A firm that rents machines to small farms and orchards needs a battery multicopter that sprays pesticide on plots too steep, wet or small for a tractor. Hirers change every few days. They land hard, refill in the field from cans, and bring the craft back dirty. The firm's own staff repair it with hand tools, and must be able to take the tank out for washing without opening the electronics.

It travels in a van beside other machines; blades and spray boom may come off for the journey. It works at 0 to 40 °C in spray drift and wet crop, with common pesticides in the tank.

It must take the firm's flight packs: 12 cells, 44.4 V, 8 Ah, 208 × 64 × 90 mm, 2.075 kg, with EC5 plugs, charged off the craft. It must also take standard G1/4 nozzles and a 2.4 GHz hand-held radio.

The maker is a small drone builder with laser, press brake, router, mills, lathes, printers, tube bender and welding bench. It buys mouldings, castings, composites, circuit boards, motors and surface treatment from outside.

| Target or limit | Value |
|---|---|
| Volume | 200 a year |
| Payload | 10 litres, 10 kg |
| Flight time, starting full | 0.18 h |
| Hover power, full | 3,200 W at 44.4 V |
| Mass ready to fly, tank empty | 14.55 kg |
| Full thrust over take-off weight | at least 1.8 |
| Spread between outer nozzles | at least 1.8 m |
| Spray rate | at least 1.5 L/min |
| Filling opening | at least 80 mm |
| Packed for the van | within 800 × 800 × 800 mm |
| Level landing, full | 3 g without damage |
| Cost to make, packs included | 2,600 euros; tooling 10,000 euros in all |

---

**1. What the craft must lift and survive**

The mass budget gives 24.55 kg at take-off. The pieces of this design add up to an estimated 16.7 kg dry, so I size for 26.7 kg, or 262 N. There are three load cases:
- Full thrust: 132 N a rotor, 528 N in all.
- A 3 g landing: 3 × 262 / 4 = 196 N a leg on average, and about 210 N on the front ones, since the full tank's weight lies forward.
- Tank: 105 N of liquid, three times that on landing.

**2. Four large rotors**

Six rotors could survive a dead motor. For the same disc area they would be 622 mm across, on a circle of about 1,560 mm instead of 1,300 mm, with two more motors, controllers and folds to pay for. Cost and van space decide for four. The price is that one dead motor brings the craft down. So the firm sets the flight controller to hold it below a set height and inside a boundary, and nobody may stand where it could fall.

The propellers are 762 mm (30 inch), with about 158 mm between neighbouring tips. Hover should take 3.2 kW, still to be tested. One pack holds 355 Wh, too little; two hold 710 Wh, and 3.2 kW × 0.18 h = 576 Wh leaves 19%. With 26-inch propellers, power rises by 30/26 to 3.7 kW and the reserve shrinks to 6%.

Each rotor is driven directly:

| | Needed | Motor gives |
|---|---|---|
| Hover, about 0.72 kW at 2,680 rpm | 2.6 N m | 3.8 N m rated |
| Full thrust, about 2.1 kW at 3,800 rpm | 5.2 N m | 5.3 N m peak, for seconds |

A gearbox would add wear and gain nothing. Two 6901 ball bearings carry the 132 N, far below their rating.

**3. A shallow box joins the arms**

Thrust acts about 445 mm outside the screws of each arm base: 132 × 0.445 = 59 N m. Deck and floor lie 63.7 mm apart, so each takes 0.92 kN per arm. At half that height the force would double. Four closed walls carry the shear, and four inner spacers keep the deck from buckling and carry the packs.

The plates are 1.21 mm 7075-T6 sheet. Carbon laminate would be lighter, but it costs far more per plate; the cost aim decides.

**4. Arms that thrust locks**

If the arms folded upwards, the latch would have to hold the thrust moment, 132 × 0.405 = 53 N m. I put the pivot at the bottom and fold the arms down. Thrust then presses the socket's root against the base, with about 1 kN near the top of the face. The latch holds only the arm's weight: roughly 1.4 kg at 0.33 m, over a lever of 60 mm, is 75 N at the hook, or 225 N in a 3 g landing.

- The base, socket and latch are 7075-T6. The pin is hardened stainless, 6 mm, in two plastic bushes.
- There is 0.2 mm of play at the root, which the arm takes up as it lifts.
- A polyurethane buffer stops the fold at 90°.
- The arm is a bought carbon tube, 30 × 26 mm. At the socket's mouth, 132 N × 337 mm / 1,155 mm³ = 39 MPa, so stiffness matters more than strength. I estimate its bending frequency at over 50 Hz, above the 35 to 45 Hz of hover. This must be tested, since the rotors may cross it on the way to full thrust at 63 Hz.
- The front arms have red fittings and the rear arms black ones, so a new hirer sees which way it points.

**5. A tank that drains to a sump and comes out alone**

The tank hangs under the box, near the middle of the craft. A prow carries the filler forward, so the cap clears the box by 14 mm. The floor slopes to a sump, and a hollow in the roof breaks up the slosh.

A blow mould would take more than the tooling budget, so the tank is rotationally moulded in HDPE. Four M5 screws hold it from below, through tubes moulded in the tank, so none is wetted. With hoses and screws off, it slides out forwards while the box stays shut.

**6. Spray gear**

The outer nozzles are 2,040 mm apart and a third sits behind. The aluminium tubes carry the liquid themselves, which saves hoses along them. Three 015 tips pass 3 × 0.59 = 1.8 L/min at 3 bar; the pump is rated 3 L/min. A valve at the sump lets the strainer be pulled with the tank full. A small separate pack feeds the pump.

**7. Legs for hirers**

Each pair of legs is one bent 18 × 1.2 mm tube, so the landing moment runs straight across under the floor instead of into a joint. Ignoring help from the cross tube, 210 N × 221 mm / 250 mm³ = 186 MPa, against about 240 MPa for 6061-T6. Skids and feet can be replaced singly; the rungs are welded to the cross tube and are changed with it.

**8. Current and cables**

Hover at 3.2 kW draws 72 A; I size the wiring for 80 A, 40 A a pack. The 224 A peak puts 112 A on each pack, which is rated 120 A. Each has its own plug, 8 AWG pair and 100 A fuse, which bears 112 A for seconds. A full and an empty pack plugged in together would drive a heavy current through each other; a circuit to block this isn't in the model yet and must be added. Every arm has two 12 AWG wires and a signal lead inside its tube; a loop in the box pays out 120 mm where the fold takes 70 mm. The satellite receiver stands on a 100 mm mast, away from the heavy leads.

The filler lies close to the front propellers, so a sealed rocker switch in the deck, behind the filler, locks the motors during refilling. The flight controller is set to ignore it in the air, and on the ground to take a broken lead for a locked switch. The switch too lies between the propellers, so the pilot disarms by radio before anyone reaches for it.

**How the pieces are made**

- Deck, floor, walls, lids, pump plate, controller tray: laser-cut and anodised. They stay flat and unthreaded; threads sit in thicker pieces.
- Pack tray: laser-cut, with two stops bent up.
- Arm bases, sockets, latches, motor mounts and caps: milled, with rounded pockets. One shape serves all four arms.
- Clamps: 22 milled halves of three kinds, each pair alike.
- Spacers: sawn hexagon bar, tapped.
- Fold pins: turned, hardened and ground, with a relief for the wheel.
- Feet, rung caps, hangers, tank bushes, propeller plates: turned, then milled where needed.
- Leg hoops and skids: bent tube. The skids' tighter 45 mm bend is made in softer T4.
- Rungs and cross tube: notched and welded.
- Spray tubes: sawn and tapped G1/4.
- Tank outlet: turned HDPE, so that it welds to the tank.
- Latch springs are coiled, foam pads laser-cut, boards etched and coated.
- Bought: motors, controllers, propellers, arm tubes, pump, nozzles, fittings, packs, flight electronics, refill switch.

**Order of assembly**

1. Weld the cross tube to the rungs; tie them between the hoops; add feet and skids.
2. Fit arm bases and boards to the floor; clamp it on the hoops.
3. Fit spray tubes and pump.
4. Drop in the hangers, screw up the tank, push in the hoses.
5. Build the arms, pin them on, plug in their leads.
6. Fit latches, walls and deck.
7. Fit tray, packs and straps; propellers last.

**Check against the brief**

- 200 a year: not shown. The processes need only one mould, jigs and simple tools, but the shop hours must be added up.
- Payload: to be tested; the tank should fill to 10.4 litres.
- Flight time and hover power: to be tested.
- Dry mass: missed, about 16.7 kg against 14.55 kg. Deck and floor together weigh under 1 kg, so carbon plates can't save the 2.15 kg. Will the buyer accept 16.7 kg, for which thrust and legs are sized?
- Thrust: 528 / 262 = 2.0 by rating; to be tested, since the motors then run at their peak.
- Nozzle spread: met, 2.04 m against 1.8 m.
- Spray rate: to be tested, 1.8 L/min expected.
- Filling opening: met, 96 mm at the sieve's mouth against 80 mm.
- Packed size: met, about 690 × 640 × 715 mm against 800 mm each way, with all spray tubes and propellers off. With propellers on it is 1.1 m square.
- 3 g landing: the legs hold by calculation; the whole is to be drop-tested.
- Cost: not costed, nor is tooling against its 10,000 euros; both need quotes before release. Sheet plates, the rotational mould and four rotors serve it.
- Packs and nozzles: met, with 212 mm between the tray's stops for a 208 mm pack and 3 mm pad, EC5 sockets and G1/4 threads. The 2.4 GHz receiver must be matched to the firm's radio.
- 0 to 40 °C, drift and wet crop: not shown. Pack capacity in the cold and speed controller heat must be worked out; the flight electronics need coating or sealed cases, since the box isn't sealed.

Weak spots:
- Changing an arm needs only hand tools, but means taking off the pack tray and a deck with 28 screws and four posts.
- The rear nozzle hangs only 37 mm above the ground, 204 mm behind the skids, so a landing 10° tail-down strikes it. The branch must be raised or shortened.
- The tank is level inside above its side recesses, and a film of liquid stays there until it is rinsed.
- The outer nozzles lie 180 mm beyond the rotors, where drift must be tested.
- The motors are vented, not sealed against wet. For drift and wet crop they are bought with coated windings and sealed bearings, which may cost more.
- The polyurethane hoses, nylon pump head and acetal fittings must be soak-tested in the pesticides used. Copper fungicides corrode the bare aluminium spray tubes, which need a lining or another material.
- There is no stop button: the pilot disarms by radio and pulls two plugs. The refill switch locks the motors through the flight controller and doesn't cut their current. Both plugs lie between the propellers, so a risk assessment must settle whether a separate cut-off is needed.

The refill switch, the limits on height and boundary, and the coated motors in spray are also still to be tested. These tests and those named above must be passed, the changes named above must be made, and the buyer must have accepted the dry mass, before the design's release.

design.py (build123d, millimetres) builds the pieces and their assembly, and ends with product, the parts list, where each made piece names the folder of its shop programs. Its other words: bodies: what moves as one, the first standing still; joins: how the copies of a body hold; joints: a tree, each at 0 in the pose drawn; after: joints that move first; holds_by: the pair that keeps a setting, or hand, or load; stops: copies that meet at the end of a range; springs: their two ends; cables: drawn only; order: each copy with the way it comes from, and how far; show: about six seconds of the product at work; comes_out: pulls right out; carries: the load of its use; yearly: how many are made in a year; spec: the ratings, loads, sizes and flows of such a product; drives: what moves each axis; tools: tool points with their payload; balances: it walks, flies, swims or balances. Part 1 of 4:

FILE: design.py
"""Four-rotor crop sprayer, 10 litres. x along the boom, y forward to the red arms, z up."""
import math
from functools import cache

from build123d import *


# Metric screws: pitch, tap drill, clearance hole
PITCH = {3: 0.5, 4: 0.7, 5: 0.8}
CORE = {3: 2.5, 4: 3.3, 5: 4.2}
CLEAR = {3: 3.4, 4: 4.5, 5: 5.5}
PORT, PORT_PITCH = 13.16, 1.337  # pipe thread G1/4, in the spray tubes and their fittings
G38, G38_PITCH, G38_CORE = 16.66, 1.337, 15.5  # pipe thread G3/8
LEAD_IN = 0.5
SHEET = 1.52

FRAME_HALF, FRAME_CORNER, PLATE = 190, 240, 1.21
FLOOR_Z, BAY = 535, 62.5
BAY_Z = FLOOR_Z + PLATE
DECK_Z = BAY_Z + BAY
TOP_Z = DECK_Z + PLATE
WALL_AT, WALL_LENGTH = 186, 293
TAB, TAB_PITCH, WALL_PLAY = 24, 105, 0.25
SPACER_FLATS, SPACER_THREAD = 7, 12
FLOOR_DRAINS, FLOOR_DRAIN_D = [(x, y) for x in (-85, 85) for y in (-178, 178)], 4
PACK_SPACERS = [(x, y) for x in (-72, 72) for y in (-24, 24)]  # carry the packs and keep the deck from buckling under thrust

# Arm fold
PIVOT_R, PIVOT_Z, DIHEDRAL, FOLD = 256, 545, 5, 90
PIVOT_OUT, PIVOT_DOWN = 10, 38  # from the socket's root and from the tube's axis
PIVOT_D, PIVOT_PLAY, PIVOT_HEAD_D, PIVOT_HEAD, PIVOT_LENGTH = 6, 0.05, 10, 2, 39.5
RELIEF_D, RELIEF_WIDTH = 5.6, 1.3  # for the grinding wheel
CLIP_D, CLIP_GROOVE, CLIP_THICK, CLIP_AT = 11, 5, 0.7, 36.2  # DIN 6799
BASE_WIDTH, BASE_BACK, BASE_WEB, BASE_FLANGE, FLANGE_WIDTH, BASE_FILLET = 54, -66, -20, 6, 38, 8.5
BASE_BOTTOM, BASE_TOP = BAY_Z - PIVOT_Z, DECK_Z - PIVOT_Z
BASE_SCREWS = [(x, y) for x in (-59, -35) for y in (-14, 14)]
KNUCKLE_WIDTH, KNUCKLE_R = 18, 9
HEEL, HEEL_THICK, HEEL_ROOT = 34, 10, 15  # hangs below the pivot, and stops the folded arm by its buffer
BUFFER_D, BUFFER_HEIGHT, BUFFER_STUD, BUFFER_LEVER = 16, 10, 6, 26
BUSH_D, BUSH_LENGTH, BUSH_FLANGE_D, BUSH_FLANGE = 8, 8, 12, 1  # plastic flanged bush, ISO 3547
FOLD_PLAY = 0.2  # on the ground the arm hangs on its hook; lifted by this much, by hand or thrust, it meets the backing face
CABLE_WAY, WAY_DEPTH = 25, 20
LINER_BORE, LINER_LENGTH, LINER_SINK = 21, 8, 0.2  # the leads slide in these as the arm folds
SOCKET_LENGTH, SOCKET_WIDTH, SOCKET_TOP, SOCKET_CHIN, SOCKET_ROUND, CHEEK_R = 78, 36, 18, -25, 12, 9.5
FORK_WIDTH, FORK_TOP, FORK_LENGTH, FORK_ROUND = KNUCKLE_WIDTH + 2 * BUSH_FLANGE + 0.4, -23, 27, 5
BELLY_FROM, BELLY_WIDTH, BELLY_TOP, BELLY_ROUND = 26, 27, -24.5, 5
SLIT, SLIT_FROM, PINCH_X, PINCH_Z = 3.2, 47.5, (55, 70), -20
CROSS_SLIT = (23, 6.4)  # across the slit's end, between the cheeks: it frees the two jaws to close on the tube
LIP_LENGTH, LIP_WIDTH, LIP_TOP, LIP_HOOK = 6, 11, 25, 8  # the lip is undercut by LIP_HOOK degrees

# Latch
LATCH_R, LATCH_Z, LATCH_OPEN = 209, 605, 15
LATCH_WIDTH, LATCH_TAIL, LATCH_NOSE, LATCH_TOP = 16, -18, 47, 15
HOOK_PLAY, LATCH_ROOM = 0.05, 0.5
LATCH_WINDOW, WINDOW_TOP, NOTCH_FROM, NOTCH_TOP, HOOK_DEPTH, LATCH_BELLY = (5, 24), 2, 30, 4, -3, -4.5
LATCH_PIN, POST_LENGTH, POST_WIDTH, POST_OVER = 4, 9, 8, 4.5
LATCH_PIN_LENGTH, LATCH_PIN_HEAD_D, LATCH_PIN_HEAD, LATCH_PIN_ROOM = 18, 6, 1, (9, 22)  # a slip fit, which leaves the post unstressed
LATCH_CLIP_D, LATCH_CLIP_GROOVE, LATCH_CLIP_THICK, LATCH_CLIP_AT = 7, 3.2, 0.6, 16.2  # DIN 6799
POST_ROOM, POST_ROOM_TOP, POST_ROOM_ROUND = (15, 8.4), 7, 2.5
SPRING_X, SPRING_D, SPRING_WIRE, SPRING_COILS, SPRING_FREE = -13, 6, 0.7, 10, 25
SPRING_SEAT_D, SPRING_SINK, SPRING_ROOF = 7.5, 3, 9  # the seats leave the spring room to lean as the latch opens
SPRING_FLOOR = DECK_Z - SPRING_SINK - LATCH_Z

TUBE_D, TUBE_WALL, TUBE_SEAT, TUBE_FROM = 30, 2, 30.1, 10
TUBE_SCREW_X = 21  # from the fork's roof; its tip keys the tube and ends flush with the bore
PIN_PLAY, SAW_ROOM = 0.2, 0.5  # the tube stops in the socket, and ends short of the box
MOTOR_X = 415
BOX_BACK, BOX_FRONT, BOX_WIDTH, BOX_HALF, BOX_ROUND = -43, 39, 52, 19, 4
BOX_WALL, BOX_ROOF, BOX_BOSS, BOX_FILLET, BOX_WAY, SHAFT_WAY = 2, 3.5, 10, 5, 20, 16
LID_SCREWS = [(x, y) for x in (BOX_BACK + 4.5, BOX_FRONT - 4.5) for y in (-21.5, 21.5)]
LID_THREAD = 8
MOTOR_SCREWS = [(x, y) for x in (-15, 15) for y in (-15, 15)]  # 8318 motor: M4 on a 30 square
SADDLE_END, SADDLE_WIDTH, SADDLE_EAR, SADDLE_ROUND, SADDLE_RUN_OUT, SPLIT = -115, 36, 7, 12, 14, 0.5
CAP_X, CAP_LENGTH, CAP_R, CAP_EAR, CAP_SEAT, CAP_SEAT_D, CAP_SCREW_Y = (-101, -57), 26, 18, 5.5, 5, 6.5, 22
DOWEL_D, DOWEL_X = 3, -79
PHASE_X, PHASE_Z, GROMMET_HOLE, GROMMET_D, GROMMET_BORE = 12, 2, 12, 17, 9
TUBE_LENGTH = MOTOR_X + BOX_BACK - TUBE_FROM - SAW_ROOM
ESC_BACK, ESC_FRONT, ESC_WIDTH, ESC_HEIGHT = -26, 32, 36, 16

# Motor and propeller
BELL_R, PROP_Z, HUB_R, HUB_HEIGHT, PILOT_D, PROP_PCD = 46, 44, 22, 9, 10, 23
SHAFT_D, BEARING_D, BEARING_WIDTH, BEARING_Z = 12, 24, 6, (3, 27)  # 6901
STATOR_TEETH, MAGNETS, VENTS = 36, 40, 12
DISC_D, DISC_HEIGHT, DISC_EDGE, DISC_GROOVE, DISC_GROOVE_DEPTH = 56, 5, 1.5, 6.4, 2
BLADE = [(15, 26, 0, 8), (34, 28, 5, 7), (62, 44, 15, 6.5), (100, 62, 16, 6), (145, 68, 13, 5.5),
         (200, 63, 10, 4.6), (260, 53, 8, 3.8), (320, 41, 6.5, 2.8), (362, 28, 5.5, 2), (381, 12, 5, 1.2)]  # radius, chord, angle, thickness
PROP_ANGLE = (0, 90, 0, 90)

# Undercarriage
LEG_D, LEG_WALL, LEG_LEAN, HOOP_TILT, HOOP_BEND = 18, 1.2, 14, 3, 75
TRACK_HALF, STANCE_HALF, SKID_Z, HOOP_Z = 332, 171, 12, 523
FOOT_D, FOOT_FROM, FOOT_FLOOR, FOOT_TOP, FOOT_BOLT, FOOT_BORE = 22, 3, 17, 37, 28, 18.1
SKID_REAR, SKID_KNEE, SKID_RISE, SKID_BEND, SKID_TIP = -287, 262, 55, 45, 48
SLEEVE_D, SLEEVE_BORE, SLEEVE_LENGTH = 7, 5.3, 16  # keeps the screw from crushing the skid
WRAP_FROM, WRAP_LENGTH, WRAP_LAP = 183, 104, 13
RUNG_D, RUNG_WALL, RUNG_Z, RUNG_EAR = 18, 2, 220, 5.5
CROSS_D, CROSS_WALL, CROSS_EAR, VENT_D = 16, 1.2, 5, 3
RUNG_CAP_D, RUNG_CAP_TOP, TIE_ROD = 16, 13, 360
CLAMP_HALF = 12  # from a tube's axis to the back of its clamp
LEG_CLAMP_X, LEG_CLAMP_LENGTH, LEG_CLAMP_WIDTH, LEG_CLAMP_SCREW = 105, 12, 38, 14

# Spray gear
BOOM_D, BOOM_WALL, BOOM_RISE, BOOM_FROM, BOOM_REACH, BOOM_THREAD = 16, 2, 26, 140, 1020, 12
BOOM_CLAMP_X, BOOM_CLAMP_LENGTH, BOOM_CLAMP_HEIGHT = (155, 243), 14, 49
BRANCH_FROM, BRANCH_REACH, BRANCH_DROOP = 30, 500, 3
TUBE_CLAMP, TUBE_CLAMP_SCREW = 34, 12
ELBOW_BACK, ELBOW_DROP, NOZZLE_WASHER, KNOB_Z, NOZZLE_CAP_Z, NOZZLE_DROP = 12, 24, 1.5, -68, -102, 133
FAN_SKEW = 5  # all three fans lie along the boom, turned this far so that their edges pass each other
STUD_LENGTH, PIPE_THREAD, HOSE_D, SUCTION_D, HOSE_GRIP = 20, 9, 8, 10, 14
PUMP_AT, PUMP_CLAMP_X = (165, -42, 180), 193
PUMP_FEET = [(x, y) for x in (5, 51) for y in (-25, 25)]
PUMP_PLATE_X, PUMP_PLATE_Y, PUMP_PLATE_ROUND = (164, 232), (-84, 20), 5
PUMP_PLATE_Z = RUNG_Z - CLAMP_HALF - SHEET
PUMP_FOOT_Z, PUMP_FOOT_THICK = 20, 4
PUMP_OUT, PUMP_IN = (-55, -14, -21), (-55, 0, -42)
STRAINER_D, STRAINER_LENGTH = 17, 32
CROSS_AT, CROSS_ARM, COLLAR = (-35, 30, 246), 22, 3

# Tank, measured down from its top
TANK_Z, TANK_WALL, TANK_HALF, TANK_CORNER, BAND, BAND_ROUND = 504, 2.5, 170, 24, 46, 12
BELLY_HALF, BELLY_FOOT_HALF, TANK_ROUND, SIDE_DEPTH, FUNNEL_DEPTH, SUMP_DEPTH = 166, 163, 18, 122, 156, 212
RECESS_HALF, RECESS_BACK, LEDGE, RECESS_ROUND = 85, 138, 42, 4
GUSSET_HALF, GUSSET_KNEE, GUSSET_FOOT = 29, 64, 116
SUMP_R, SUMP_CONE, SUMP_ROUND = 22, 80, 8
FILLER_Y, FILLER_HOLE, OUTLET_HOLE = 266, 104.7, 20  # the filler is cut by a 4 1/8 inch hole saw
PROW_HALF, PROW_TOP, PROW_FOOT, PROW_SLOPE, PROW_ROUND = 72, -14, -92, 17, 8  # the tank fills to the prow's roof and no higher: 10.4 litres
BLEND, RIM_ROUND = 3, 6  # of the hollow and the raised edges
BAFFLE_HALF, BAFFLE_FLOOR_HALF, BAFFLE_DEPTH, BAFFLE_ROUND = 118, 66, 98, 12  # a hollow in the roof breaks up the slosh
DRAIN_Y, DRAIN_D = -46, 18  # wash water leaves that hollow by a tube moulded through the tank
NECK_D, NECK_PITCH, NECK_BORE, NECK_FLANGE_D, NECK_FLANGE, NECK_RELIEF, NECK_HEIGHT = 110, 3, 100, 120, 3, 8, 22
SIEVE_RIM_D, SIEVE_SINK, SIEVE_DEPTH = 103, 3, 42
LID_D, LID_HEIGHT, LID_DEPTH, LID_THREAD_DEPTH, LID_VENT, GASKET = 118, 18, 15.5, 12, 6, 2
OUTLET_D, OUTLET_LENGTH, OUTLET_FLANGE_D, OUTLET_FLANGE, OUTLET_BORE, OUTLET_THREAD, OUTLET_SEAT = 26, 26, 32, 3, 13, 11, 14
OUTLET_ELBOW_DROP, OUTLET_ELBOW_ARM = 17, 24
VALVE_D, VALVE_PLUG_D, VALVE_BORE, VALVE_LEVER = 20, 14, 8, (16, 5, 4)
GASKET_SQUEEZE = 0.3
HANGERS = [(x, y) for x in (-151, 151) for y in (-58, 58)]  # the tank lies on four bushes under the ledges of its side recesses
HANGER_HOLE = 9.5  # moulded through, so that no screw is wetted
HANGER_D, HANGER_FLATS, HANGER_COLLAR_D, HANGER_COLLAR, HANGER_STEM, HANGER_THREAD = 13, 11, 16, 2.5, 8, 15
TANK_BUSH_D, TANK_BUSH_FLANGE_D, TANK_BUSH_FLANGE = 8, 18, 2
HANGER_DROP, HANGER_LENGTH = BAY_Z - TANK_Z, DECK_Z - TANK_Z

# Packs and electrics
PACK, MAT, MAT_HOLE, PAD = (208, 64, 90), 5, 10, (50, 76, 3)
PACK_POST, PACK_POST_STUD, PACK_POST_THREAD = 6, 6, 4.5  # the straps pass under the pack tray, outside the box
PACK_TRAY, PACK_TONGUE, PACK_STOP, PACK_STOP_BEND, PACK_PLAY = (200, 126), 64, (56, 16), 1.5, 0.5
PACK_WINDOWS = [(-26, 34, -52, 52), *[(x0, x1, y0, y1) for x0, x1 in ((-90, -50), (58, 90)) for y0, y1 in ((-53, -33), (-15, 15), (33, 53))]]
PACK_TRAY_Z = TOP_Z + PACK_POST
PACK_Z = PACK_TRAY_Z + PLATE + MAT
SMALL_PACK, SMALL_PACK_X = (120, 26, 34), -38
STRAP_X, STRAP_WIDTH, STRAP_THICK = (-38, 46), 20, 1.5
XT60, XT60_PINS, XT60_SOCKET, XT60_PLUG = (16, 8), 7.2, 8, 16
PANEL_FLANGE, PANEL_SCREW = (32, 16, 4), 12.5
EC5, EC5_PINS, EC5_HALF, EC5_PROUD = (20, 10), 10, 22, 6
EC5_FLANGE, EC5_SCREW = (40, 14, 4), 15.5  # under the deck
DECK_XT60, DECK_EC5, LOOSE_EC5, WALL_XT60_X = (-4, -134), (38, -112), (164, 0), 5
REFILL_SWITCH, REFILL_SWITCH_D, REFILL_SWITCH_DEPTH = (60, 150), 20, 14  # in the deck, behind the filler
DECK_GROMMETS, FLOOR_GROMMETS = [(133, 34), (-30, 150)], [(165, 32), (-168, -95)]
FEED_WIDER = 5  # an EC5 socket passes the feed hole when the deck comes off
FEED_LEAD, FEED_APART, SENSOR_LEAD = 6.3, 8, 3  # 8 AWG; a multicore lead
BOARD, POST, TRAY_POST = 1.6, 6, 18
BOARD_Z = BAY_Z + POST
TRAY_Z = BOARD_Z + BOARD + TRAY_POST
POWER_BOARD, DRIVE_SOCKET_R, FEED_HOLE, TRAY = 112, 60, 5, 64
FEED_PADS = [(x, y) for y in (11, -11) for x in (37.5, 49)]  # plus of both packs, then their minus
POWER_BOARD_ROUND, PUMP_BOARD_ROUND, XT60_HOLE = 6, 3, 4.5
STACK_SCREWS = [(x, y) for x in (-26, 26) for y in (-26, 26)]
PUMP_BOARD, PUMP_BOARD_AT = (84, 48), (-35, -110)
PUMP_BOARD_SCREWS = [(x, y) for x in (-38, 38) for y in (-20, 20)]
BOARD_HOLE, MODULE_PADS = 3.2, [(-48, 4), (-48, -4)]
HEADERS = {"pack": (22, -17), "outlet": (11, -17), "pump": (35, 0), "pulse": (-12, 18)}  # keyed plugs on the pump board
VH_PITCH, VH_HEIGHT, XH_PITCH, XH_HEIGHT = 3.96, 10.9, 2.5, 7  # JST VH and XH
PACK_PLUG_PITCH = 2 * VH_PITCH  # the pump pack's lead has a three-way plug, its middle way empty, which mates with no other header
FUSE, FUSE_AT, FUSE_APART, FUSE_EAR, FUSE_EAR_THICK = (46, 64, 18), (118, -22), 22, 28, 3
CONTROLLER, MODULE, RECEIVER, TAPE = (40, 54, 15), (40, 54, 13), (44, 26, 13), 2
LAMP_TURN, LAMP_LUG = 125, 1.5
MODULE_AT, GPS_AT = (-125, 0), (0, 150)
MAST, MAST_D, MAST_FOOT_D, MAST_FOOT, MAST_SCREW, PUCK_D = 100, 5, 36, 3, 13, 56  # lifts the positioning unit over the packs and off their leads
LEAD_CLAMP_R, LEAD_CLAMP, LOOP_R, LOOP_RISE = 136, (19, 19, 3), (138, 188), 24.5  # each arm's leads lie in a loop that pays out 120 mm; the fold takes 70
AERIAL_Z, AERIAL_LENGTH, AERIAL_DROOP, AERIAL_TURN = 330, 75, 45, 45  # on two opposite legs, below the tank, turned away from the folded arms


def sin(degrees):
    return math.sin(math.radians(degrees))


def cos(degrees):
    return math.cos(math.radians(degrees))


def tan(degrees):
    return math.tan(math.radians(degrees))


def tilted(x, z):
    """A point of the locked arm, measured from the pivot, as the fold base sees it."""
    return x * cos(DIHEDRAL) - z * sin(DIHEDRAL), x * sin(DIHEDRAL) + z * cos(DIHEDRAL)


def backing(z):
    """Where the fold base's backing face lies at the height z over the pivot."""
    return -(PIVOT_OUT + FOLD_PLAY) / cos(DIHEDRAL) - z * tan(DIHEDRAL), z


def tangent(point, centre, radius, side):
    """Where a straight line from the point touches a circle."""
    dx, dy = point[0] - centre[0], point[1] - centre[1]
    angle = math.atan2(dy, dx) + side * math.acos(radius / math.hypot(dx, dy))
    return centre[0] + radius * math.cos(angle), centre[1] + radius * math.sin(angle)


# Sizes that follow from those above
HOOK_X = PIVOT_R - LATCH_R + tilted(LIP_LENGTH - PIVOT_OUT, LIP_TOP + PIVOT_DOWN)[0] + HOOK_PLAY
FOLD_LIFT = -round(math.degrees(FOLD_PLAY / BASE_TOP), 1)
LATCH_REST = DECK_Z - LATCH_Z  # heel and tail stop on the fold base
TAIL_TIP = (LATCH_REST - LATCH_TAIL * sin(LATCH_OPEN)) / cos(LATCH_OPEN)
POST_X, POST_PIN_Z = LATCH_R - PIVOT_R, LATCH_Z - PIVOT_Z
HOOP_Y = STANCE_HALF - (HOOP_Z - SKID_Z) * tan(HOOP_TILT)
HOOP_DEPTH = (HOOP_Z - SKID_Z) / cos(HOOP_TILT)
HOOP_KNEE = TRACK_HALF - HOOP_DEPTH * tan(LEG_LEAN)
SPLAY = math.degrees(math.asin(cos(LEG_LEAN) * sin(HOOP_TILT)))  # a leg against the square to its skid
SIDE_LEAN = math.degrees(math.atan(tan(LEG_LEAN) / cos(HOOP_TILT)))  # the plane of a skid and its two legs
RUNG_X = TRACK_HALF - (RUNG_Z - SKID_Z) * tan(SIDE_LEAN)
RUNG_Y = STANCE_HALF - (RUNG_Z - SKID_Z) * tan(HOOP_TILT)
ELBOW_FACE = NOZZLE_WASHER - GASKET_SQUEEZE - ELBOW_DROP
BOOM_LENGTH = BOOM_REACH - ELBOW_BACK - BOOM_FROM
BRANCH_LENGTH = BRANCH_REACH - ELBOW_BACK + BRANCH_FROM
SPACERS = [(x * LEG_CLAMP_X, y * HOOP_Y + s * LEG_CLAMP_SCREW) for x in (1, -1) for y in (1, -1) for s in (1, -1)]
BOARD_STUDS = STACK_SCREWS + [(PUMP_BOARD_AT[0] + x, PUMP_BOARD_AT[1] + y) for x, y in PUMP_BOARD_SCREWS]
FUSE_SCREWS = [(FUSE_AT[0] + x, FUSE_AT[1]) for x in (-FUSE_EAR, FUSE_EAR)]
MAST_SCREWS = [(GPS_AT[0] + x, GPS_AT[1]) for x in (-MAST_SCREW, MAST_SCREW)]
HEEL_FRONT, BUFFER_X = PIVOT_DOWN + BELLY_TOP - BUFFER_HEIGHT, PIVOT_OUT + BUFFER_LEVER
PACK_STOPS = (-PACK[0] / 2 - PACK_PLAY, PACK[0] / 2 + PAD[2] + PACK_PLAY)
X, Y, Z = Vector(1, 0, 0), Vector(0, 1, 0), Vector(0, 0, 1)
STANDING = (Align.CENTER, Align.CENTER, Align.MIN)


def facing(at, way, x_dir=None):
    """A place whose z axis points that way."""
    return Location(Plane(origin=at, z_dir=way, x_dir=x_dir))


def spot(place, x=0, y=0, z=0):
    return (place * Pos(x, y, z)).position


def way(place, direction):
    return spot(place, *direction) - place.position


def leg_up(sx, sy):
    return Vector(-sx * sin(LEG_LEAN), -sy * sin(SPLAY), cos(LEG_LEAN) * cos(HOOP_TILT))


def leg_point(sx, sy, z):
    up = leg_up(sx, sy)
    return Vector(sx * TRACK_HALF, sy * STANCE_HALF, SKID_Z) + up * ((z - SKID_Z) / up.Z)


def on_leg(sx, sy, z):
    """A place on a leg's axis: z up the leg, x outward along the skid."""
    up = leg_up(sx, sy)
    return facing(leg_point(sx, sy, z), up, Y * sy - up * (up.Y * sy))


# Places. Arms 1 to 4: front right, front left, rear left, rear right
CORNER = [Rot(0, 0, 45 + 90 * k) for k in range(4)]
HINGE = [c * Pos(PIVOT_R, 0, PIVOT_Z) for c in CORNER]
LATCH = [c * Pos(LATCH_R, 0, LATCH_Z) for c in CORNER]
ROOT = Rot(0, -DIHEDRAL, 0) * Pos(-PIVOT_OUT, 0, PIVOT_DOWN)
ARM = [h * ROOT for h in HINGE]
MOUNT = [a * Pos(MOTOR_X, 0, 0) for a in ARM]
MOTOR = [m * Pos(0, 0, BOX_HALF) for m in MOUNT]
PROP = [m * Pos(0, 0, PROP_Z) * Rot(0, 0, a) for m, a in zip(MOTOR, PROP_ANGLE)]
DRIVE_SOCKET = [c * Pos(DRIVE_SOCKET_R, 0, BOARD_Z + BOARD) * Rot(0, 0, 90) for c in CORNER]
HOOP = [Rot(0, 0, a) * Pos(0, HOOP_Y, HOOP_Z) * Rot(HOOP_TILT, 0, 0) for a in (0, 180)]
LEGS = [(1, 1), (1, -1), (-1, 1), (-1, -1)]
FOOT = [on_leg(sx, sy, SKID_Z) for sx, sy in LEGS]
SKID = [Pos(s * TRACK_HALF, 0, SKID_Z) * Rot(0, -s * SIDE_LEAN, 0) for s in (1, -1)]
RUNG = [Pos(s * RUNG_X, 0, RUNG_Z) * Rot(0, -s * SIDE_LEAN, 0) for s in (1, -1)]
RUNG_CAP = [r * facing((0, s * RUNG_Y, 0), Y * s, Z) for r in RUNG for s in (1, -1)]
LEG_CLAMP = [Pos(x * LEG_CLAMP_X, y * HOOP_Y, HOOP_Z) for x, y in LEGS]
BOOM_CLAMP = [Pos(s * x, 0, RUNG_Z + BOOM_RISE / 2) * Rot(90, 0, 0) for s in (1, -1) for x in BOOM_CLAMP_X]
BRANCH_CLAMP = Pos(0, 0, RUNG_Z) * Rot(BRANCH_DROOP, 0, 0)
BRANCH = BRANCH_CLAMP * Pos(0, 0, -2 * CLAMP_HALF) * Rot(0, 0, -90)
PUMP_CLAMP = Pos(PUMP_CLAMP_X, 0, RUNG_Z)
SPRAY_TUBE = [*(Rot(0, 0, a) * Pos(BOOM_FROM, 0, RUNG_Z + BOOM_RISE) for a in (0, 180)), BRANCH * Pos(-BRANCH_FROM, 0, 0)]
ELBOW = [t * Pos(n + ELBOW_BACK, 0, 0) for t, n in zip(SPRAY_TUBE, (BOOM_LENGTH, BOOM_LENGTH, BRANCH_LENGTH))]
NOZZLE = [e * Rot(0, 0, a) for e, a in zip(ELBOW, (-105, 165, 90))]
TIP = [e * Rot(0, 0, a + FAN_SKEW) for e, a in zip(ELBOW, (90, 90, 0))]
STUD = [t * Rot(0, -90, 0) for t in SPRAY_TUBE]
PUMP = Pos(*PUMP_AT)
STRAINER = PUMP * facing(PUMP_IN, -X)
FILLER = Pos(0, FILLER_Y, TANK_Z + PROW_TOP)
FILLER_CAP = FILLER * Pos(0, 0, NECK_HEIGHT + GASKET - GASKET_SQUEEZE - LID_DEPTH)
OUTLET = Pos(0, 0, TANK_Z - SUMP_DEPTH)
OUTLET_ELBOW = OUTLET * Pos(0, 0, -OUTLET_LENGTH) * Rot(0, 0, -45)
VALVE = OUTLET_ELBOW * Pos(0, 0, -OUTLET_ELBOW_DROP)
SUCTION_MOUTH = VALVE * facing((OUTLET_ELBOW_ARM, 0, 0), X)
CROSS_MOUTH = [Pos(*CROSS_AT) * facing(w * CROSS_ARM, w) for w in (X, -X, Y, -Y)]
PACKS = [Pos(0, s * PACK[1] / 2, PACK_Z) for s in (-1, 1)]
PANEL = [Pos(*DECK_XT60, TOP_Z), facing((WALL_XT60_X, -WALL_AT - PLATE / 2, BAY_Z + BAY / 2), -Y, Z)]
EC5_PAIR = [facing((*LOOSE_EC5, TOP_Z + TAPE + EC5[1] / 2), (-1, -1, 0), (1, -1, 0)), Pos(*DECK_EC5, TOP_Z + EC5_PROUD)]
LAMP = RUNG_CAP[3] * Pos(0, 0, RUNG_CAP_TOP) * Rot(0, 0, LAMP_TURN)
TIES = [on_leg(1, 1, 395), on_leg(1, 1, 270), on_leg(-1, -1, 440), on_leg(-1, -1, 250)]
BALANCE = [Pos(150, -80, TOP_Z) * Rot(0, 0, -45), Pos(142, 92, TOP_Z) * Rot(0, 0, 60), Pos(78, -88, TOP_Z) * Rot(0, 0, -20)]
AERIALS = [on_leg(s, s, AERIAL_Z) for s in (1, -1)]
FLIP = Rot(180, 0, 0)


def outline(points, plane=Plane.XY):
    """A sketch through corner points; a third number rounds that corner."""
    with BuildSketch(plane) as sketch:
        with BuildLine():
            Polyline(*[p[:2] for p in points], close=True)
        make_face()
        for p in points:
            if len(p) == 3:
                fillet(sketch.vertices().sort_by_distance((*p[:2], 0))[0], p[2])
    return sketch.sketch


def panel(x0, x1, y0, y1, radius=0, plane=Plane.XY):
    """A rectangle between those sides."""
    return outline([(x, y, radius)[:3 if radius else 2] for x, y in ((x0, y0), (x1, y0), (x1, y1), (x0, y1))], plane)


def hexagon(flats):
    with BuildSketch() as sketch:
        RegularPolygon(flats / 2, 6, major_radius=False)
    return sketch.sketch


def half_section(points):
    """Radius and height of a round piece."""
    return outline(points, Plane.XZ)


def rod(at, direction, d, length, mode=Mode.ADD):
    with Locations(facing(at, direction)):
        Cylinder(d / 2, length, align=STANDING, mode=mode)


def hole(at, direction, d, depth, lead_in=0):
    rod(at, direction, d, depth, Mode.SUBTRACT)
    if lead_in:
        with Locations(facing(at, direction)):
            Cone(d / 2 + lead_in, d / 2, lead_in, align=STANDING, mode=Mode.SUBTRACT)


def blind_thread(at, direction, m, depth):
    hole(at, direction, m, depth)
    hole(at, direction, CORE[m], depth + 3 * PITCH[m])


def block(x0, x1, y0, y1, z0, z1, mode=Mode.ADD):
    with Locations((x0, y0, z0)):
        Box(x1 - x0, y1 - y0, z1 - z0, align=Align.MIN, mode=mode)


# ---------------------------------------------------------------- frame box

def plate_blank():
    """Outline, wall slots and screw holes, which deck and floor share."""
    cut = FRAME_CORNER * math.sqrt(2) - FRAME_HALF
    with BuildSketch() as sketch:
        add(outline([(sx * x, sy * y, 4) for sx, sy in ((1, 1), (-1, 1), (-1, -1), (1, -1))
                     for x, y in ((FRAME_HALF, cut), (cut, FRAME_HALF))[::sx * sy]]))
        with PolarLocations(WALL_AT, 4), GridLocations(0, TAB_PITCH, 1, 3):
            Rectangle(PLATE + WALL_PLAY, TAB + WALL_PLAY, mode=Mode.SUBTRACT)
        with PolarLocations(PIVOT_R, 4, 45), Locations(*BASE_SCREWS):
            Circle(CLEAR[4] / 2, mode=Mode.SUBTRACT)
        with Locations(*SPACERS, *PACK_SPACERS):
            Circle(CLEAR[4] / 2, mode=Mode.SUBTRACT)
    return sketch.sketch


def strap_sides():
    """For each strap, where it runs down at the rear and at the front."""
    return [(-PACK[1] - SMALL_PACK[1], PACK[1]), (-PACK[1], PACK[1])]


def panel_socket_holes():
    with BuildSketch() as sketch:
        RectangleRounded(XT60[0] + 1, XT60[1] + 1, 1.5)
        with GridLocations(2 * PANEL_SCREW, 0, 2, 1):
            Circle(CLEAR[3] / 2)
    return sketch.sketch


def hanger_section(play=0):
    """Two flats key a hanger in the floor."""
    with BuildSketch() as sketch:
        Circle((HANGER_D + play) / 2)
        Rectangle(HANGER_FLATS + play, 2 * HANGER_D, mode=Mode.INTERSECT)
    return sketch.sketch


def make_floor():
    with BuildPart() as floor:
        with BuildSketch():
            add(plate_blank())
            with Locations(*HANGERS):
                add(hanger_section(0.2), mode=Mode.SUBTRACT)
            with Locations(*FLOOR_DRAINS):
                Circle(FLOOR_DRAIN_D / 2, mode=Mode.SUBTRACT)
            with Locations(*BOARD_STUDS, *FUSE_SCREWS):
                Circle(CLEAR[3] / 2, mode=Mode.SUBTRACT)
            with Locations(*FLOOR_GROMMETS):
                Circle(GROMMET_HOLE / 2, mode=Mode.SUBTRACT)
        extrude(amount=PLATE)
    return floor.part


def make_deck():
    with BuildPart() as deck:
        with BuildSketch():
            add(plate_blank())
            with PolarLocations(FRAME_CORNER, 4, 45):  # the deck lifts off past the latches
                RectangleRounded(2 * (FRAME_CORNER - LATCH_R - LATCH_TAIL + 2 * LATCH_ROOM), LATCH_WIDTH + 2 * LATCH_ROOM, 2, mode=Mode.SUBTRACT)
            with PolarLocations(LATCH_R, 4, 45):
                RectangleRounded(*LATCH_PIN_ROOM, 2, mode=Mode.SUBTRACT)
            with Locations(*HANGERS):
                Circle(CLEAR[4] / 2, mode=Mode.SUBTRACT)
            with Locations(REFILL_SWITCH):
                Circle(REFILL_SWITCH_D / 2, mode=Mode.SUBTRACT)
            with Locations(*MAST_SCREWS):
                Circle(CLEAR[3] / 2, mode=Mode.SUBTRACT)
            with Locations(DECK_XT60):
                add(panel_socket_holes(), mode=Mode.SUBTRACT)
            with Locations(DECK_EC5):
                SlotOverall(EC5[0] + 1, EC5[1] + 1, mode=Mode.SUBTRACT)
                with GridLocations(2 * EC5_SCREW, 0, 2, 1):
                    Circle(CLEAR[3] / 2, mode=Mode.SUBTRACT)
            with Locations(DECK_GROMMETS[0]):
                Circle(GROMMET_HOLE / 2 + FEED_WIDER, mode=Mode.SUBTRACT)
            with Locations(DECK_GROMMETS[1]):
                Circle(GROMMET_HOLE / 2, mode=Mode.SUBTRACT)
        extrude(amount=PLATE)
    return deck.part


def wall_blank():
    """The tabs fill their slots, so that the walls carry the box's shear."""
    shoulder, tip = (BAY - WALL_PLAY) / 2, BAY / 2 + PLATE
    edge = [(-WALL_LENGTH / 2, shoulder, LEAD_IN)]
    for x in (-TAB_PITCH, 0, TAB_PITCH):
        edge += [(x - TAB / 2, shoulder), (x - TAB / 2, tip, LEAD_IN), (x + TAB / 2, tip, LEAD_IN), (x + TAB / 2, shoulder)]
    edge.append((WALL_LENGTH / 2, shoulder, LEAD_IN))
    return outline((edge + [(-p[0], -p[1], *p[2:]) for p in edge])[::-1])


def make_side_wall():
    with BuildPart() as wall:
        extrude(wall_blank(), PLATE, Z)
    return wall.part


def make_rear_wall():
    with BuildPart() as wall:
        with BuildSketch():
            add(wall_blank())
            with Locations((WALL_XT60_X, 0)):
                add(panel_socket_holes(), rotation=90, mode=Mode.SUBTRACT)
        extrude(amount=PLATE, dir=Z)
    return wall.part


def make_spacer():
    with BuildPart() as spacer:
        extrude(hexagon(SPACER_FLATS), BAY)
        blind_thread((0, 0, 0), Z, 4, SPACER_THREAD)
        blind_thread((0, 0, BAY), -Z, 4, SPACER_THREAD)
    return spacer.part


# ---------------------------------------------------------------- fold and latch

def base_profile(over=None):
    """The fold base from the side; "over" replaces the corners between the knuckle and the top of the back."""
    root, back = tilted(HEEL_FRONT, -HEEL_ROOT), HEEL_FRONT - HEEL_THICK
    nose, crown = tangent(root, (0, 0), KNUCKLE_R, 1), tilted(0, KNUCKLE_R)
    heel = [(back / cos(DIHEDRAL) - BASE_BOTTOM * tan(DIHEDRAL), BASE_BOTTOM, BASE_FILLET), (*tilted(back, -HEEL), 4), tilted(HEEL_FRONT, -HEEL), (*root, BASE_FILLET)]
    over = over or [tilted(-PIVOT_OUT - FOLD_PLAY, KNUCKLE_R), backing(BASE_TOP), (BASE_BACK, BASE_TOP)]
    corners = [*over, (BASE_BACK, BASE_TOP - BASE_FLANGE), (BASE_WEB, BASE_TOP - BASE_FLANGE, BASE_FILLET),
               (BASE_WEB, BASE_BOTTOM + BASE_FLANGE, BASE_FILLET), (BASE_BACK, BASE_BOTTOM + BASE_FLANGE),
               (BASE_BACK, BASE_BOTTOM), *heel]
    with BuildSketch(Plane.XZ) as sketch:
        add(outline([crown, *corners, nose]))
        Circle(KNUCKLE_R)
    return sketch.sketch


def make_fold_base():
    with BuildPart() as base:
        extrude(base_profile(), BASE_WIDTH / 2, both=True)
        beside = outline([backing(-2 * HEEL), (20, -2 * HEEL), (20, 20), backing(20)], Plane.XZ)
        for side in (1, -1):
            extrude(beside.moved(Pos(0, side * KNUCKLE_WIDTH / 2, 0)), BASE_WIDTH, Y * side, mode=Mode.SUBTRACT)
            extrude(panel(BASE_BACK - 1, BASE_WEB, -20, BASE_TOP + 1, 0, Plane.XZ.offset(-side * FLANGE_WIDTH / 2)), BASE_WIDTH, Y * side, mode=Mode.SUBTRACT)
        block(POST_X - POST_LENGTH / 2, POST_X + POST_LENGTH / 2, -POST_WIDTH / 2, POST_WIDTH / 2, BASE_TOP, POST_PIN_Z + POST_OVER)
        for side in (1, -1):
            hole((0, side * KNUCKLE_WIDTH / 2, 0), Y * -side, BUSH_D, KNUCKLE_WIDTH / 2, LEAD_IN)
        hole((POST_X, -POST_WIDTH / 2, POST_PIN_Z), Y, LATCH_PIN, POST_WIDTH)
        hole(spot(ROOT, -FOLD_PLAY), way(ROOT, -X), CABLE_WAY, WAY_DEPTH, LEAD_IN)
        hole((POST_X + SPRING_X, 0, BASE_TOP), -Z, SPRING_SEAT_D, SPRING_SINK)
        for x, y in BASE_SCREWS:
            hole((x, y, BASE_BOTTOM), Z, 4, BAY)
    return base.part


def socket_profile(top=SOCKET_TOP):
    pivot, chin, throat = (PIVOT_OUT, -PIVOT_DOWN), (SOCKET_LENGTH, SOCKET_CHIN), (0, FORK_TOP)
    back, under = tangent(throat, pivot, CHEEK_R, 1), tangent(chin, pivot, CHEEK_R, -1)
    with BuildSketch(Plane.XZ) as sketch:
        with BuildLine():
            Polyline(under, chin, (SOCKET_LENGTH, top), (0, top), throat, back)
            RadiusArc(back, under, -CHEEK_R)
        make_face()
    return sketch.sketch


def fork_room():
    return panel(-FORK_WIDTH / 2, FORK_WIDTH / 2, -60, FORK_TOP, FORK_ROUND, Plane.YZ)


def belly_room():
    return panel(BELLY_FROM, SOCKET_LENGTH + 10, -BELLY_WIDTH / 2, BELLY_WIDTH / 2, BELLY_ROUND, Plane.XY.offset(BELLY_TOP))


def make_socket():
    side = SOCKET_WIDTH / 2
    with BuildPart() as socket:
        extrude(socket_profile(), side, both=True)
        fillet(socket.edges().filter_by(Axis.X).group_by(Axis.Z)[-1], SOCKET_ROUND)
        undercut = (LIP_TOP - SOCKET_TOP) * tan(LIP_HOOK)
        extrude(outline([(0, SOCKET_TOP), (LIP_LENGTH - undercut, SOCKET_TOP), (LIP_LENGTH, LIP_TOP), (0, LIP_TOP)], Plane.XZ), LIP_WIDTH / 2, both=True)
        hole((SOCKET_LENGTH, 0, 0), -X, TUBE_SEAT, SOCKET_LENGTH - TUBE_FROM, LEAD_IN)
        hole((0, 0, 0), X, CABLE_WAY, TUBE_FROM, LEAD_IN)
        extrude(fork_room(), FORK_LENGTH, X, mode=Mode.SUBTRACT)
        extrude(belly_room(), 30, -Z, mode=Mode.SUBTRACT)
        extrude(panel(SLIT_FROM - SLIT / 2, SOCKET_LENGTH + 5, -SLIT / 2, SLIT / 2, SLIT / 2 - 0.01), 30, -Z, mode=Mode.SUBTRACT)
        with BuildSketch(), Locations((SLIT_FROM, 0)):
            SlotOverall(*CROSS_SLIT, rotation=90)
        extrude(amount=BELLY_TOP, mode=Mode.SUBTRACT)
        hole((PIVOT_OUT, -side, -PIVOT_DOWN), Y, PIVOT_D, SOCKET_WIDTH, LEAD_IN)
        for x in (TUBE_SCREW_X, BUFFER_X):
            hole((x, 0, 0), -Z, 4, PIVOT_DOWN)
        for x in PINCH_X:
            hole((x, -side, PINCH_Z), Y, CLEAR[4], side)
            hole((x, side, PINCH_Z), -Y, 4, side)
    return socket.part


def make_fold_pin():
    r, groove = (PIVOT_D - PIVOT_PLAY) / 2, CLIP_THICK + 0.05
    with BuildPart() as pin:
        revolve(half_section([(0, PIVOT_HEAD), (PIVOT_HEAD_D / 2, PIVOT_HEAD), (PIVOT_HEAD_D / 2, 0),
                              (RELIEF_D / 2, 0), (RELIEF_D / 2, -RELIEF_WIDTH), (r, -RELIEF_WIDTH), (r, -CLIP_AT),
                              (CLIP_GROOVE / 2, -CLIP_AT), (CLIP_GROOVE / 2, -CLIP_AT - groove), (r, -CLIP_AT - groove),
                              (r, LEAD_IN - PIVOT_LENGTH), (r - LEAD_IN, -PIVOT_LENGTH), (0, -PIVOT_LENGTH)]), Axis.Z)
    return pin.part


def make_fold_bush():
    r = BUSH_D / 2 + 0.015
    with BuildPart() as bush:
        revolve(half_section([(0, BUSH_FLANGE), (BUSH_FLANGE_D / 2 - LEAD_IN, BUSH_FLANGE), (BUSH_FLANGE_D / 2, BUSH_FLANGE - LEAD_IN), (BUSH_FLANGE_D / 2, 0), (r, 0),
                              (r, BUSH_FLANGE - BUSH_LENGTH + LEAD_IN), (r - LEAD_IN / 2, BUSH_FLANGE - BUSH_LENGTH), (0, BUSH_FLANGE - BUSH_LENGTH)]), Axis.Z)
        hole((0, 0, BUSH_FLANGE), -Z, PIVOT_D, BUSH_LENGTH)
    return bush.part


def make_fold_buffer():
    with BuildPart() as buffer:
        rod((0, 0, 0), Z, BUFFER_D, BUFFER_HEIGHT)
        fillet(buffer.edges().sort_by(Axis.Z)[-1], 1)
        rod((0, 0, 0), -Z, 4, BUFFER_STUD)
    return buffer.part


def make_way_liner():
    with BuildPart() as liner:
        add(make_ring(CABLE_WAY - 0.06, LINER_BORE, LINER_LENGTH))
        fillet(liner.edges().filter_by(GeomType.CIRCLE).sort_by(SortBy.RADIUS)[:2], 1.5)
    return liner.part


def make_latch_pin():
    r, groove = (LATCH_PIN - PIVOT_PLAY) / 2, LATCH_CLIP_THICK + 0.05
    with BuildPart() as pin:
        revolve(half_section([(0, LATCH_PIN_HEAD), (LATCH_PIN_HEAD_D / 2, LATCH_PIN_HEAD), (LATCH_PIN_HEAD_D / 2, 0), (r, 0), (r, -LATCH_CLIP_AT),
                              (LATCH_CLIP_GROOVE / 2, -LATCH_CLIP_AT), (LATCH_CLIP_GROOVE / 2, -LATCH_CLIP_AT - groove), (r, -LATCH_CLIP_AT - groove),
                              (r, LEAD_IN - LATCH_PIN_LENGTH), (r - LEAD_IN, -LATCH_PIN_LENGTH), (0, -LATCH_PIN_LENGTH)]), Axis.Z)
    return pin.part


def latch_profile():
    """The latch from the side, before its window and notch are cut."""
    return outline([(LATCH_TAIL, TAIL_TIP), (-1, LATCH_BELLY), (LATCH_WINDOW[0], LATCH_BELLY), (LATCH_WINDOW[1], LATCH_REST), (NOTCH_FROM, LATCH_REST),
                    (HOOK_X, HOOK_DEPTH), (HOOK_X + 2, HOOK_DEPTH), (LATCH_NOSE, 5), (LATCH_NOSE, LATCH_TOP, 2), (LATCH_TAIL, LATCH_TOP, 2)], Plane.XZ)


def post_room():
    return panel(-POST_ROOM[0] / 2, POST_ROOM[0] / 2, -POST_ROOM[1] / 2, POST_ROOM[1] / 2, POST_ROOM_ROUND, Plane.XY.offset(POST_ROOM_TOP))


def make_latch():
    with BuildPart() as latch:
        extrude(latch_profile(), LATCH_WIDTH / 2, both=True)
        block(*LATCH_WINDOW, -LATCH_WIDTH, LATCH_WIDTH, -10, WINDOW_TOP, Mode.SUBTRACT)
        block(NOTCH_FROM, HOOK_X, -LATCH_WIDTH, LATCH_WIDTH, -10, NOTCH_TOP, Mode.SUBTRACT)
        extrude(post_room(), 20, -Z, mode=Mode.SUBTRACT)
        hole((SPRING_X, 0, SPRING_ROOF), -Z, SPRING_SEAT_D, 20)
        hole((0, -LATCH_WIDTH / 2, 0), Y, LATCH_PIN + 0.1, LATCH_WIDTH, LEAD_IN)
    return latch.part


def make_ring(outer, bore, height):
    with BuildPart() as ring:
        rod((0, 0, 0), Z, outer, height)
        hole((0, 0, 0), Z, bore, height)
    return ring.part


def make_latch_spring():
    return make_ring(SPRING_D, SPRING_D - 2 * SPRING_WIRE, SPRING_ROOF - SPRING_FLOOR)


# ---------------------------------------------------------------- arm

def make_arm_tube():
    """Ordered cut to length, with a hole for the tube screw and one for the dowel."""
    with BuildPart() as tube:
        rod((0, 0, 0), X, TUBE_D, TUBE_LENGTH)
        hole((0, 0, 0), X, TUBE_D - 2 * TUBE_WALL, TUBE_LENGTH)
        for x, d in ((TUBE_SCREW_X, 4), (MOTOR_X + DOWEL_X, DOWEL_D)):
            hole((x - TUBE_FROM, 0, 0), -Z, d + PIN_PLAY, TUBE_D)
    return tube.part


def mount_plan():
    return panel(SADDLE_END, BOX_FRONT, -BOX_WIDTH / 2, BOX_WIDTH / 2, BOX_ROUND, Plane.XY.offset(-BOX_HALF))


def box_room():
    x0, x1, y, c, r = BOX_BACK + BOX_WALL, BOX_FRONT - BOX_WALL, BOX_WIDTH / 2 - BOX_WALL, BOX_BOSS, BOX_FILLET
    return outline([(x0 + c, -y, r), (x1 - c, -y, r), (x1, c - y, r), (x1, y - c, r), (x1 - c, y, r), (x0 + c, y, r), (x0, y - c, r), (x0, c - y, r)],
                   Plane.XY.offset(BOX_HALF - BOX_ROOF))


def saddle_rounding(side):
    """What is taken off one lower edge of the saddle; it runs out in a round end before the box."""
    r, pilot = SADDLE_ROUND, 0.5
    place = Pos(BOX_BACK - SADDLE_RUN_OUT, side * (SADDLE_WIDTH / 2 + pilot), -SADDLE_EAR)
    with BuildPart() as cut:
        with BuildSketch(Plane.YZ) as wing:
            with BuildLine():
                Polyline((r + pilot, -r), (r + pilot, -r - 1), (0, -r - 1), (0, 0), (pilot, 0))
                RadiusArc((pilot, 0), (r + pilot, -r), -r)
            make_face()
        revolve(axis=Axis.Z)
        extrude(wing.sketch.rotate(Axis.Z, 90 + 90 * side), -SADDLE_END, -X)
    return cut.part.moved(place)


def make_motor_mount():
    with BuildPart() as mount:
        extrude(mount_plan(), 2 * BOX_HALF, Z)
        block(SADDLE_END - 1, BOX_BACK, -BOX_WIDTH, BOX_WIDTH, -SPLIT, BOX_HALF, Mode.SUBTRACT)
        for side in (1, -1):
            flank = panel(SADDLE_END - 10, BOX_BACK, *sorted((side * SADDLE_WIDTH / 2, side * BOX_WIDTH)), BOX_FILLET, Plane.XY.offset(-SADDLE_EAR))
            extrude(flank, BOX_HALF, -Z, mode=Mode.SUBTRACT)
            add(saddle_rounding(side), mode=Mode.SUBTRACT)
        hole((SADDLE_END, 0, 0), X, TUBE_SEAT, BOX_BACK - SADDLE_END, LEAD_IN)
        hole((BOX_BACK, 0, 0), X, BOX_WAY, 5)
        extrude(box_room(), 2 * BOX_HALF, -Z, mode=Mode.SUBTRACT)
        hole((0, 0, BOX_HALF), -Z, SHAFT_WAY, BOX_ROOF)
        hole((PHASE_X, BOX_WIDTH / 2, PHASE_Z), -Y, GROMMET_HOLE, 5)
        hole((DOWEL_X, 0, -BOX_HALF), Z, DOWEL_D - 0.02, 6)
        for x, y in MOTOR_SCREWS:
            hole((x, y, BOX_HALF), -Z, CLEAR[4], BOX_ROOF)
        for x, y in LID_SCREWS:
            blind_thread((x, y, -BOX_HALF), Z, 3, LID_THREAD)
        for x in CAP_X:
            for y in (-CAP_SCREW_Y, CAP_SCREW_Y):
                hole((x, y, 0), -Z, 3, SADDLE_EAR)
    return mount.part


def cap_profile():
    with BuildSketch(Plane.YZ) as sketch:
        Circle(CAP_R)
        add(panel(-BOX_WIDTH / 2, BOX_WIDTH / 2, -CAP_R - 1, CAP_EAR))
        fillet([v for v in sketch.vertices() if abs(v.Y - CAP_EAR) < 0.01 and abs(v.X) < CAP_R], 5)
        add(panel(-BOX_WIDTH, BOX_WIDTH, -BOX_WIDTH, SPLIT), mode=Mode.SUBTRACT)
        Circle(TUBE_D / 2, mode=Mode.SUBTRACT)
    return sketch.sketch


def make_mount_cap():
    with BuildPart() as cap:
        extrude(cap_profile(), CAP_LENGTH / 2, both=True)
        for y in (-CAP_SCREW_Y, CAP_SCREW_Y):
            hole((0, y, 0), Z, CLEAR[3], CAP_R)
            hole((0, y, CAP_SEAT), Z, CAP_SEAT_D, CAP_R)
    return cap.part


def make_mount_lid():
    with BuildPart() as lid:
        with BuildSketch():
            add(panel(BOX_BACK, BOX_FRONT, -BOX_WIDTH / 2, BOX_WIDTH / 2, BOX_ROUND))
            with Locations(*LID_SCREWS):
                Circle(CLEAR[3] / 2, mode=Mode.SUBTRACT)
        extrude(amount=SHEET)
    return lid.part


PROP_SCREWS = [(PROP_PCD / 2 * cos(a), PROP_PCD / 2 * sin(a)) for a in (45, 135, 225, 315)]


def make_prop_plate():
    r, inner, outer, floor = DISC_D / 2, (PROP_PCD - DISC_GROOVE) / 2, (PROP_PCD + DISC_GROOVE) / 2, DISC_HEIGHT - DISC_GROOVE_DEPTH
    with BuildPart() as plate:
        revolve(half_section([(0, 0), (r, 0), (r, DISC_HEIGHT - DISC_EDGE), (r - DISC_EDGE, DISC_HEIGHT), (outer, DISC_HEIGHT),
                              (outer, floor), (inner, floor), (inner, DISC_HEIGHT), (0, DISC_HEIGHT)]), Axis.Z)
        hole((0, 0, 0), Z, PILOT_D, DISC_HEIGHT, LEAD_IN)
        for x, y in PROP_SCREWS:
            hole((x, y, 0), Z, CLEAR[3], DISC_HEIGHT)
    return plate.part


def make_motor_base():
    with BuildPart() as base:
        revolve(half_section([(10, 0), (31, 0), (43, 8), (43, 10), (40, 10), (38, 8), (16, 8), (16, 33), (12, 33),
                              (12, 27), (10, 27), (10, 9), (12, 9), (12, 3), (10, 3)]), Axis.Z)
        with PolarLocations(33, 6):
            Cylinder(4, 24, mode=Mode.SUBTRACT)
        for x, y in MOTOR_SCREWS:
            hole((x, y, 0), Z, 4, 8)
    return base.part


def make_motor_stator():
    """The wound teeth on their yoke."""
    with BuildPart() as stator:
        revolve(half_section([(16, 18), (28, 18), (28, 13), (31, 13), (31, 31), (28, 31), (28, 24), (16, 24)]), Axis.Z)
        with BuildSketch(Plane.XY.offset(11)), PolarLocations(35.9, STATOR_TEETH):
            Rectangle(11, 4.6)
        extrude(amount=22)
    return stator.part

def make_motor_bell():
    shaft, pilot = SHAFT_D / 2, (PILOT_D - 0.04) / 2
    with BuildPart() as bell:
        revolve(half_section([(0, 1), (8, 1), (8, 3), (shaft, 3), (shaft, 33), (7.5, 33), (7.5, 34), (18, 34), (20, 39), (34, 39), (40, 35), (44, 34),
                              (44, 11), (45, 11), (BELL_R, 12), (BELL_R, 34, 3), (41, 39), (38, 39), (38, PROP_Z - 1, 2), (HUB_R + 2, PROP_Z - 1), (HUB_R + 1, PROP_Z),
                              (pilot, PROP_Z), (pilot, 56), (pilot - 1, 57), (0, 57)]), Axis.Z)
        with BuildSketch(Plane.XY.offset(13)), PolarLocations(43.2, MAGNETS):
            Rectangle(2.6, 5.2)
        extrude(amount=18)
        with BuildSketch(Plane.XY.offset(33.5)), PolarLocations(41.2, VENTS):
            Rectangle(3.4, 12)
        extrude(amount=8, mode=Mode.SUBTRACT)
        for x, y in PROP_SCREWS:
            hole((x, y, PROP_Z), -Z, 3, 9)
    return bell.part


def blade_section(radius, chord, angle, thick):
    with BuildSketch(Plane.YZ.offset(radius)) as sketch:
        with Locations((0, HUB_HEIGHT / 2)):
            Ellipse(chord / 2, thick / 2, rotation=angle)
    return sketch.sketch


def make_anticlockwise_propeller():
    with BuildPart() as propeller:
        blade = loft([blade_section(*row) for row in BLADE])
        add(blade.rotate(Axis.Z, 180))
        rod((0, 0, 0), Z, 2 * HUB_R, HUB_HEIGHT)
        hole((0, 0, 0), Z, PILOT_D, HUB_HEIGHT)
        for x, y in PROP_SCREWS:
            hole((x, y, 0), Z, CLEAR[3], HUB_HEIGHT)
    return propeller.part


def make_clockwise_propeller():
    with BuildPart() as propeller:
        mirror(make_anticlockwise_propeller(), Plane.XZ)
    return propeller.part


def make_speed_controller():
    """A potted board, with its phase terminals on a raised block."""
    with BuildPart() as esc:
        extrude(panel(ESC_BACK, ESC_FRONT, -ESC_WIDTH / 2, ESC_WIDTH / 2, 3), ESC_HEIGHT, Z)
        block(PHASE_X - 8, PHASE_X + 8, -16, -4, ESC_HEIGHT, ESC_HEIGHT + 11)
        for y in (-11, 11):
            rod((ESC_BACK + 3, y, ESC_HEIGHT + 3), X, 10, 20)
    return esc.part


def make_grommet(wall, bores=((0, GROMMET_BORE),), wider=0):
    """Each bore: its place across the grommet, and its diameter."""
    flange, seat = GROMMET_D / 2 + wider, GROMMET_HOLE / 2 + wider
    with BuildPart() as grommet:
        revolve(half_section([(0, -1.5), (seat + 1, -1.5), (seat + 1, 0), (seat, 0), (seat, wall), (flange, wall), (flange, wall + 1.5, 1), (0, wall + 1.5)]), Axis.Z)
        for x, d in bores:
            hole((x, 0, -1.5), Z, d, wall + 3)
    return grommet.part


# ---------------------------------------------------------------- undercarriage

def tube_along(path, d, wall):
    """The section of a tube at the start of its path."""
    with BuildSketch(Plane(path @ 0, z_dir=path % 0)) as sketch:
        Circle(d / 2)
        Circle(d / 2 - wall, mode=Mode.SUBTRACT)
    return sketch.sketch


def hoop_path():
    foot = (TRACK_HALF - FOOT_FLOOR * sin(LEG_LEAN), 0, FOOT_FLOOR * cos(LEG_LEAN) - HOOP_DEPTH)
    with BuildLine() as path:
        FilletPolyline((-foot[0], 0, foot[2]), (-HOOP_KNEE, 0, 0), (HOOP_KNEE, 0, 0), foot, radius=HOOP_BEND)
    return path.wire()


def hoop_holes():
    into = HOOP[0].inverse()
    holes = []
    for sx in (1, -1):
        bolt = into * on_leg(sx, 1, SKID_Z)
        holes += [(spot(bolt, LEG_D / 2, 0, FOOT_BOLT), way(bolt, -X), CLEAR[4], LEG_D),
                  (spot(into, *(leg_point(sx, 1, RUNG_Z) + Y * (LEG_D / 2 + 0.5))), way(into, -Y), CLEAR[4], LEG_D + 1)]
    return holes


def make_leg_hoop():
    path = hoop_path()
    with BuildPart() as hoop:
        sweep(tube_along(path, LEG_D, LEG_WALL), path)
        for drilled in hoop_holes():
            hole(*drilled)
    return hoop.part


SKID_CURVE_END = Vector(0, SKID_KNEE + SKID_BEND * sin(SKID_RISE), SKID_BEND * (1 - cos(SKID_RISE)))
SKID_TIP_WAY = Vector(0, cos(SKID_RISE), sin(SKID_RISE))
SLEEVE_Z = math.sqrt((LEG_D / 2 - LEG_WALL) ** 2 - (SLEEVE_D / 2) ** 2) - SLEEVE_LENGTH
SKID_SCREWS = [s * Pos(0, y, SLEEVE_Z) for s in SKID for y in (STANCE_HALF, -STANCE_HALF)]


def skid_holes():
    return [((0, s * STANCE_HALF, -LEG_D / 2), Z, d, depth) for d, depth in ((SLEEVE_D + 0.1, LEG_D / 2), (CLEAR[5], LEG_D)) for s in (1, -1)]


def make_skid():
    with BuildLine() as path:
        Line((0, SKID_REAR, 0), (0, SKID_KNEE, 0))
        TangentArc((0, SKID_KNEE, 0), SKID_CURVE_END, tangent=Y)
        Line(SKID_CURVE_END, SKID_CURVE_END + SKID_TIP_WAY * SKID_TIP)
    with BuildPart() as skid:
        sweep(tube_along(path.wire(), LEG_D, LEG_WALL), path.wire())
        for drilled in skid_holes():
            hole(*drilled)
    return skid.part


SPLAYED = Vector(cos(SPLAY), 0, -sin(SPLAY))  # the tube that a foot or rung cap sits on


def make_foot():
    with BuildPart() as foot:
        rod((0, 0, FOOT_FROM), Z, FOOT_D, FOOT_TOP - FOOT_FROM)
        chamfer(foot.edges().sort_by(Axis.Z)[-1], LEAD_IN)
        hole((0, 0, FOOT_TOP), -Z, FOOT_BORE, FOOT_TOP - FOOT_FLOOR, LEAD_IN)
        hole((0, 0, 0), (sin(SPLAY), 0, cos(SPLAY)), 5, FOOT_FLOOR + 1)
        hole(SPLAYED * -FOOT_D, SPLAYED, LEG_D, 2 * FOOT_D)
        hole((-FOOT_D / 2, 0, FOOT_BOLT), X, CLEAR[4], FOOT_D)
    return foot.part


def make_rung():
    with BuildPart() as rung:
        rod((0, RUNG_EAR - RUNG_Y, 0), Y, RUNG_D, 2 * (RUNG_Y - RUNG_EAR))
        hole((0, -RUNG_Y, 0), Y, RUNG_D - 2 * RUNG_WALL, 2 * RUNG_Y)
        for s in (1, -1):
            up = Vector(0, -s * sin(SPLAY), cos(SPLAY))
            hole(Y * s * RUNG_Y - up * RUNG_D, up, LEG_D, 2 * RUNG_D)
    return rung.part


def make_rung_cap():
    with BuildPart() as cap:
        rod((0, 0, RUNG_EAR), Z, RUNG_CAP_D, RUNG_CAP_TOP - RUNG_EAR)
        chamfer(cap.edges().sort_by(Axis.Z)[-1], LEAD_IN)
        hole((0, 0, 0), Z, CLEAR[4], RUNG_CAP_TOP)
        hole(SPLAYED * -RUNG_CAP_D, SPLAYED, LEG_D, 2 * RUNG_CAP_D)
    return cap.part


CROSS_VENT = ((RUNG_X - 20, 0, -CROSS_D / 2), Z, VENT_D, 4)  # lets the welding gas out


def make_cross_tube():
    with BuildPart() as tube:
        rod((CROSS_EAR - RUNG_X, 0, 0), X, CROSS_D, 2 * (RUNG_X - CROSS_EAR))
        hole((-RUNG_X, 0, 0), X, CROSS_D - 2 * CROSS_WALL, 2 * RUNG_X)
        for s in (1, -1):
            hole((s * RUNG_X, -RUNG_D, 0), Y, RUNG_D, 2 * RUNG_D)
        hole(*CROSS_VENT)
    return tube.part


def clamp_profile(width, corner, seats, d):
    """Half of a split clamp for tubes that lie along x."""
    with BuildSketch(Plane.YZ) as sketch:
        add(outline([(-width / 2, SPLIT), (width / 2, SPLIT), (width / 2, CLAMP_HALF, corner), (-width / 2, CLAMP_HALF, corner)]))
        with Locations(*[(y, 0) for y in seats]):
            Circle(d / 2, mode=Mode.SUBTRACT)
    return sketch.sketch
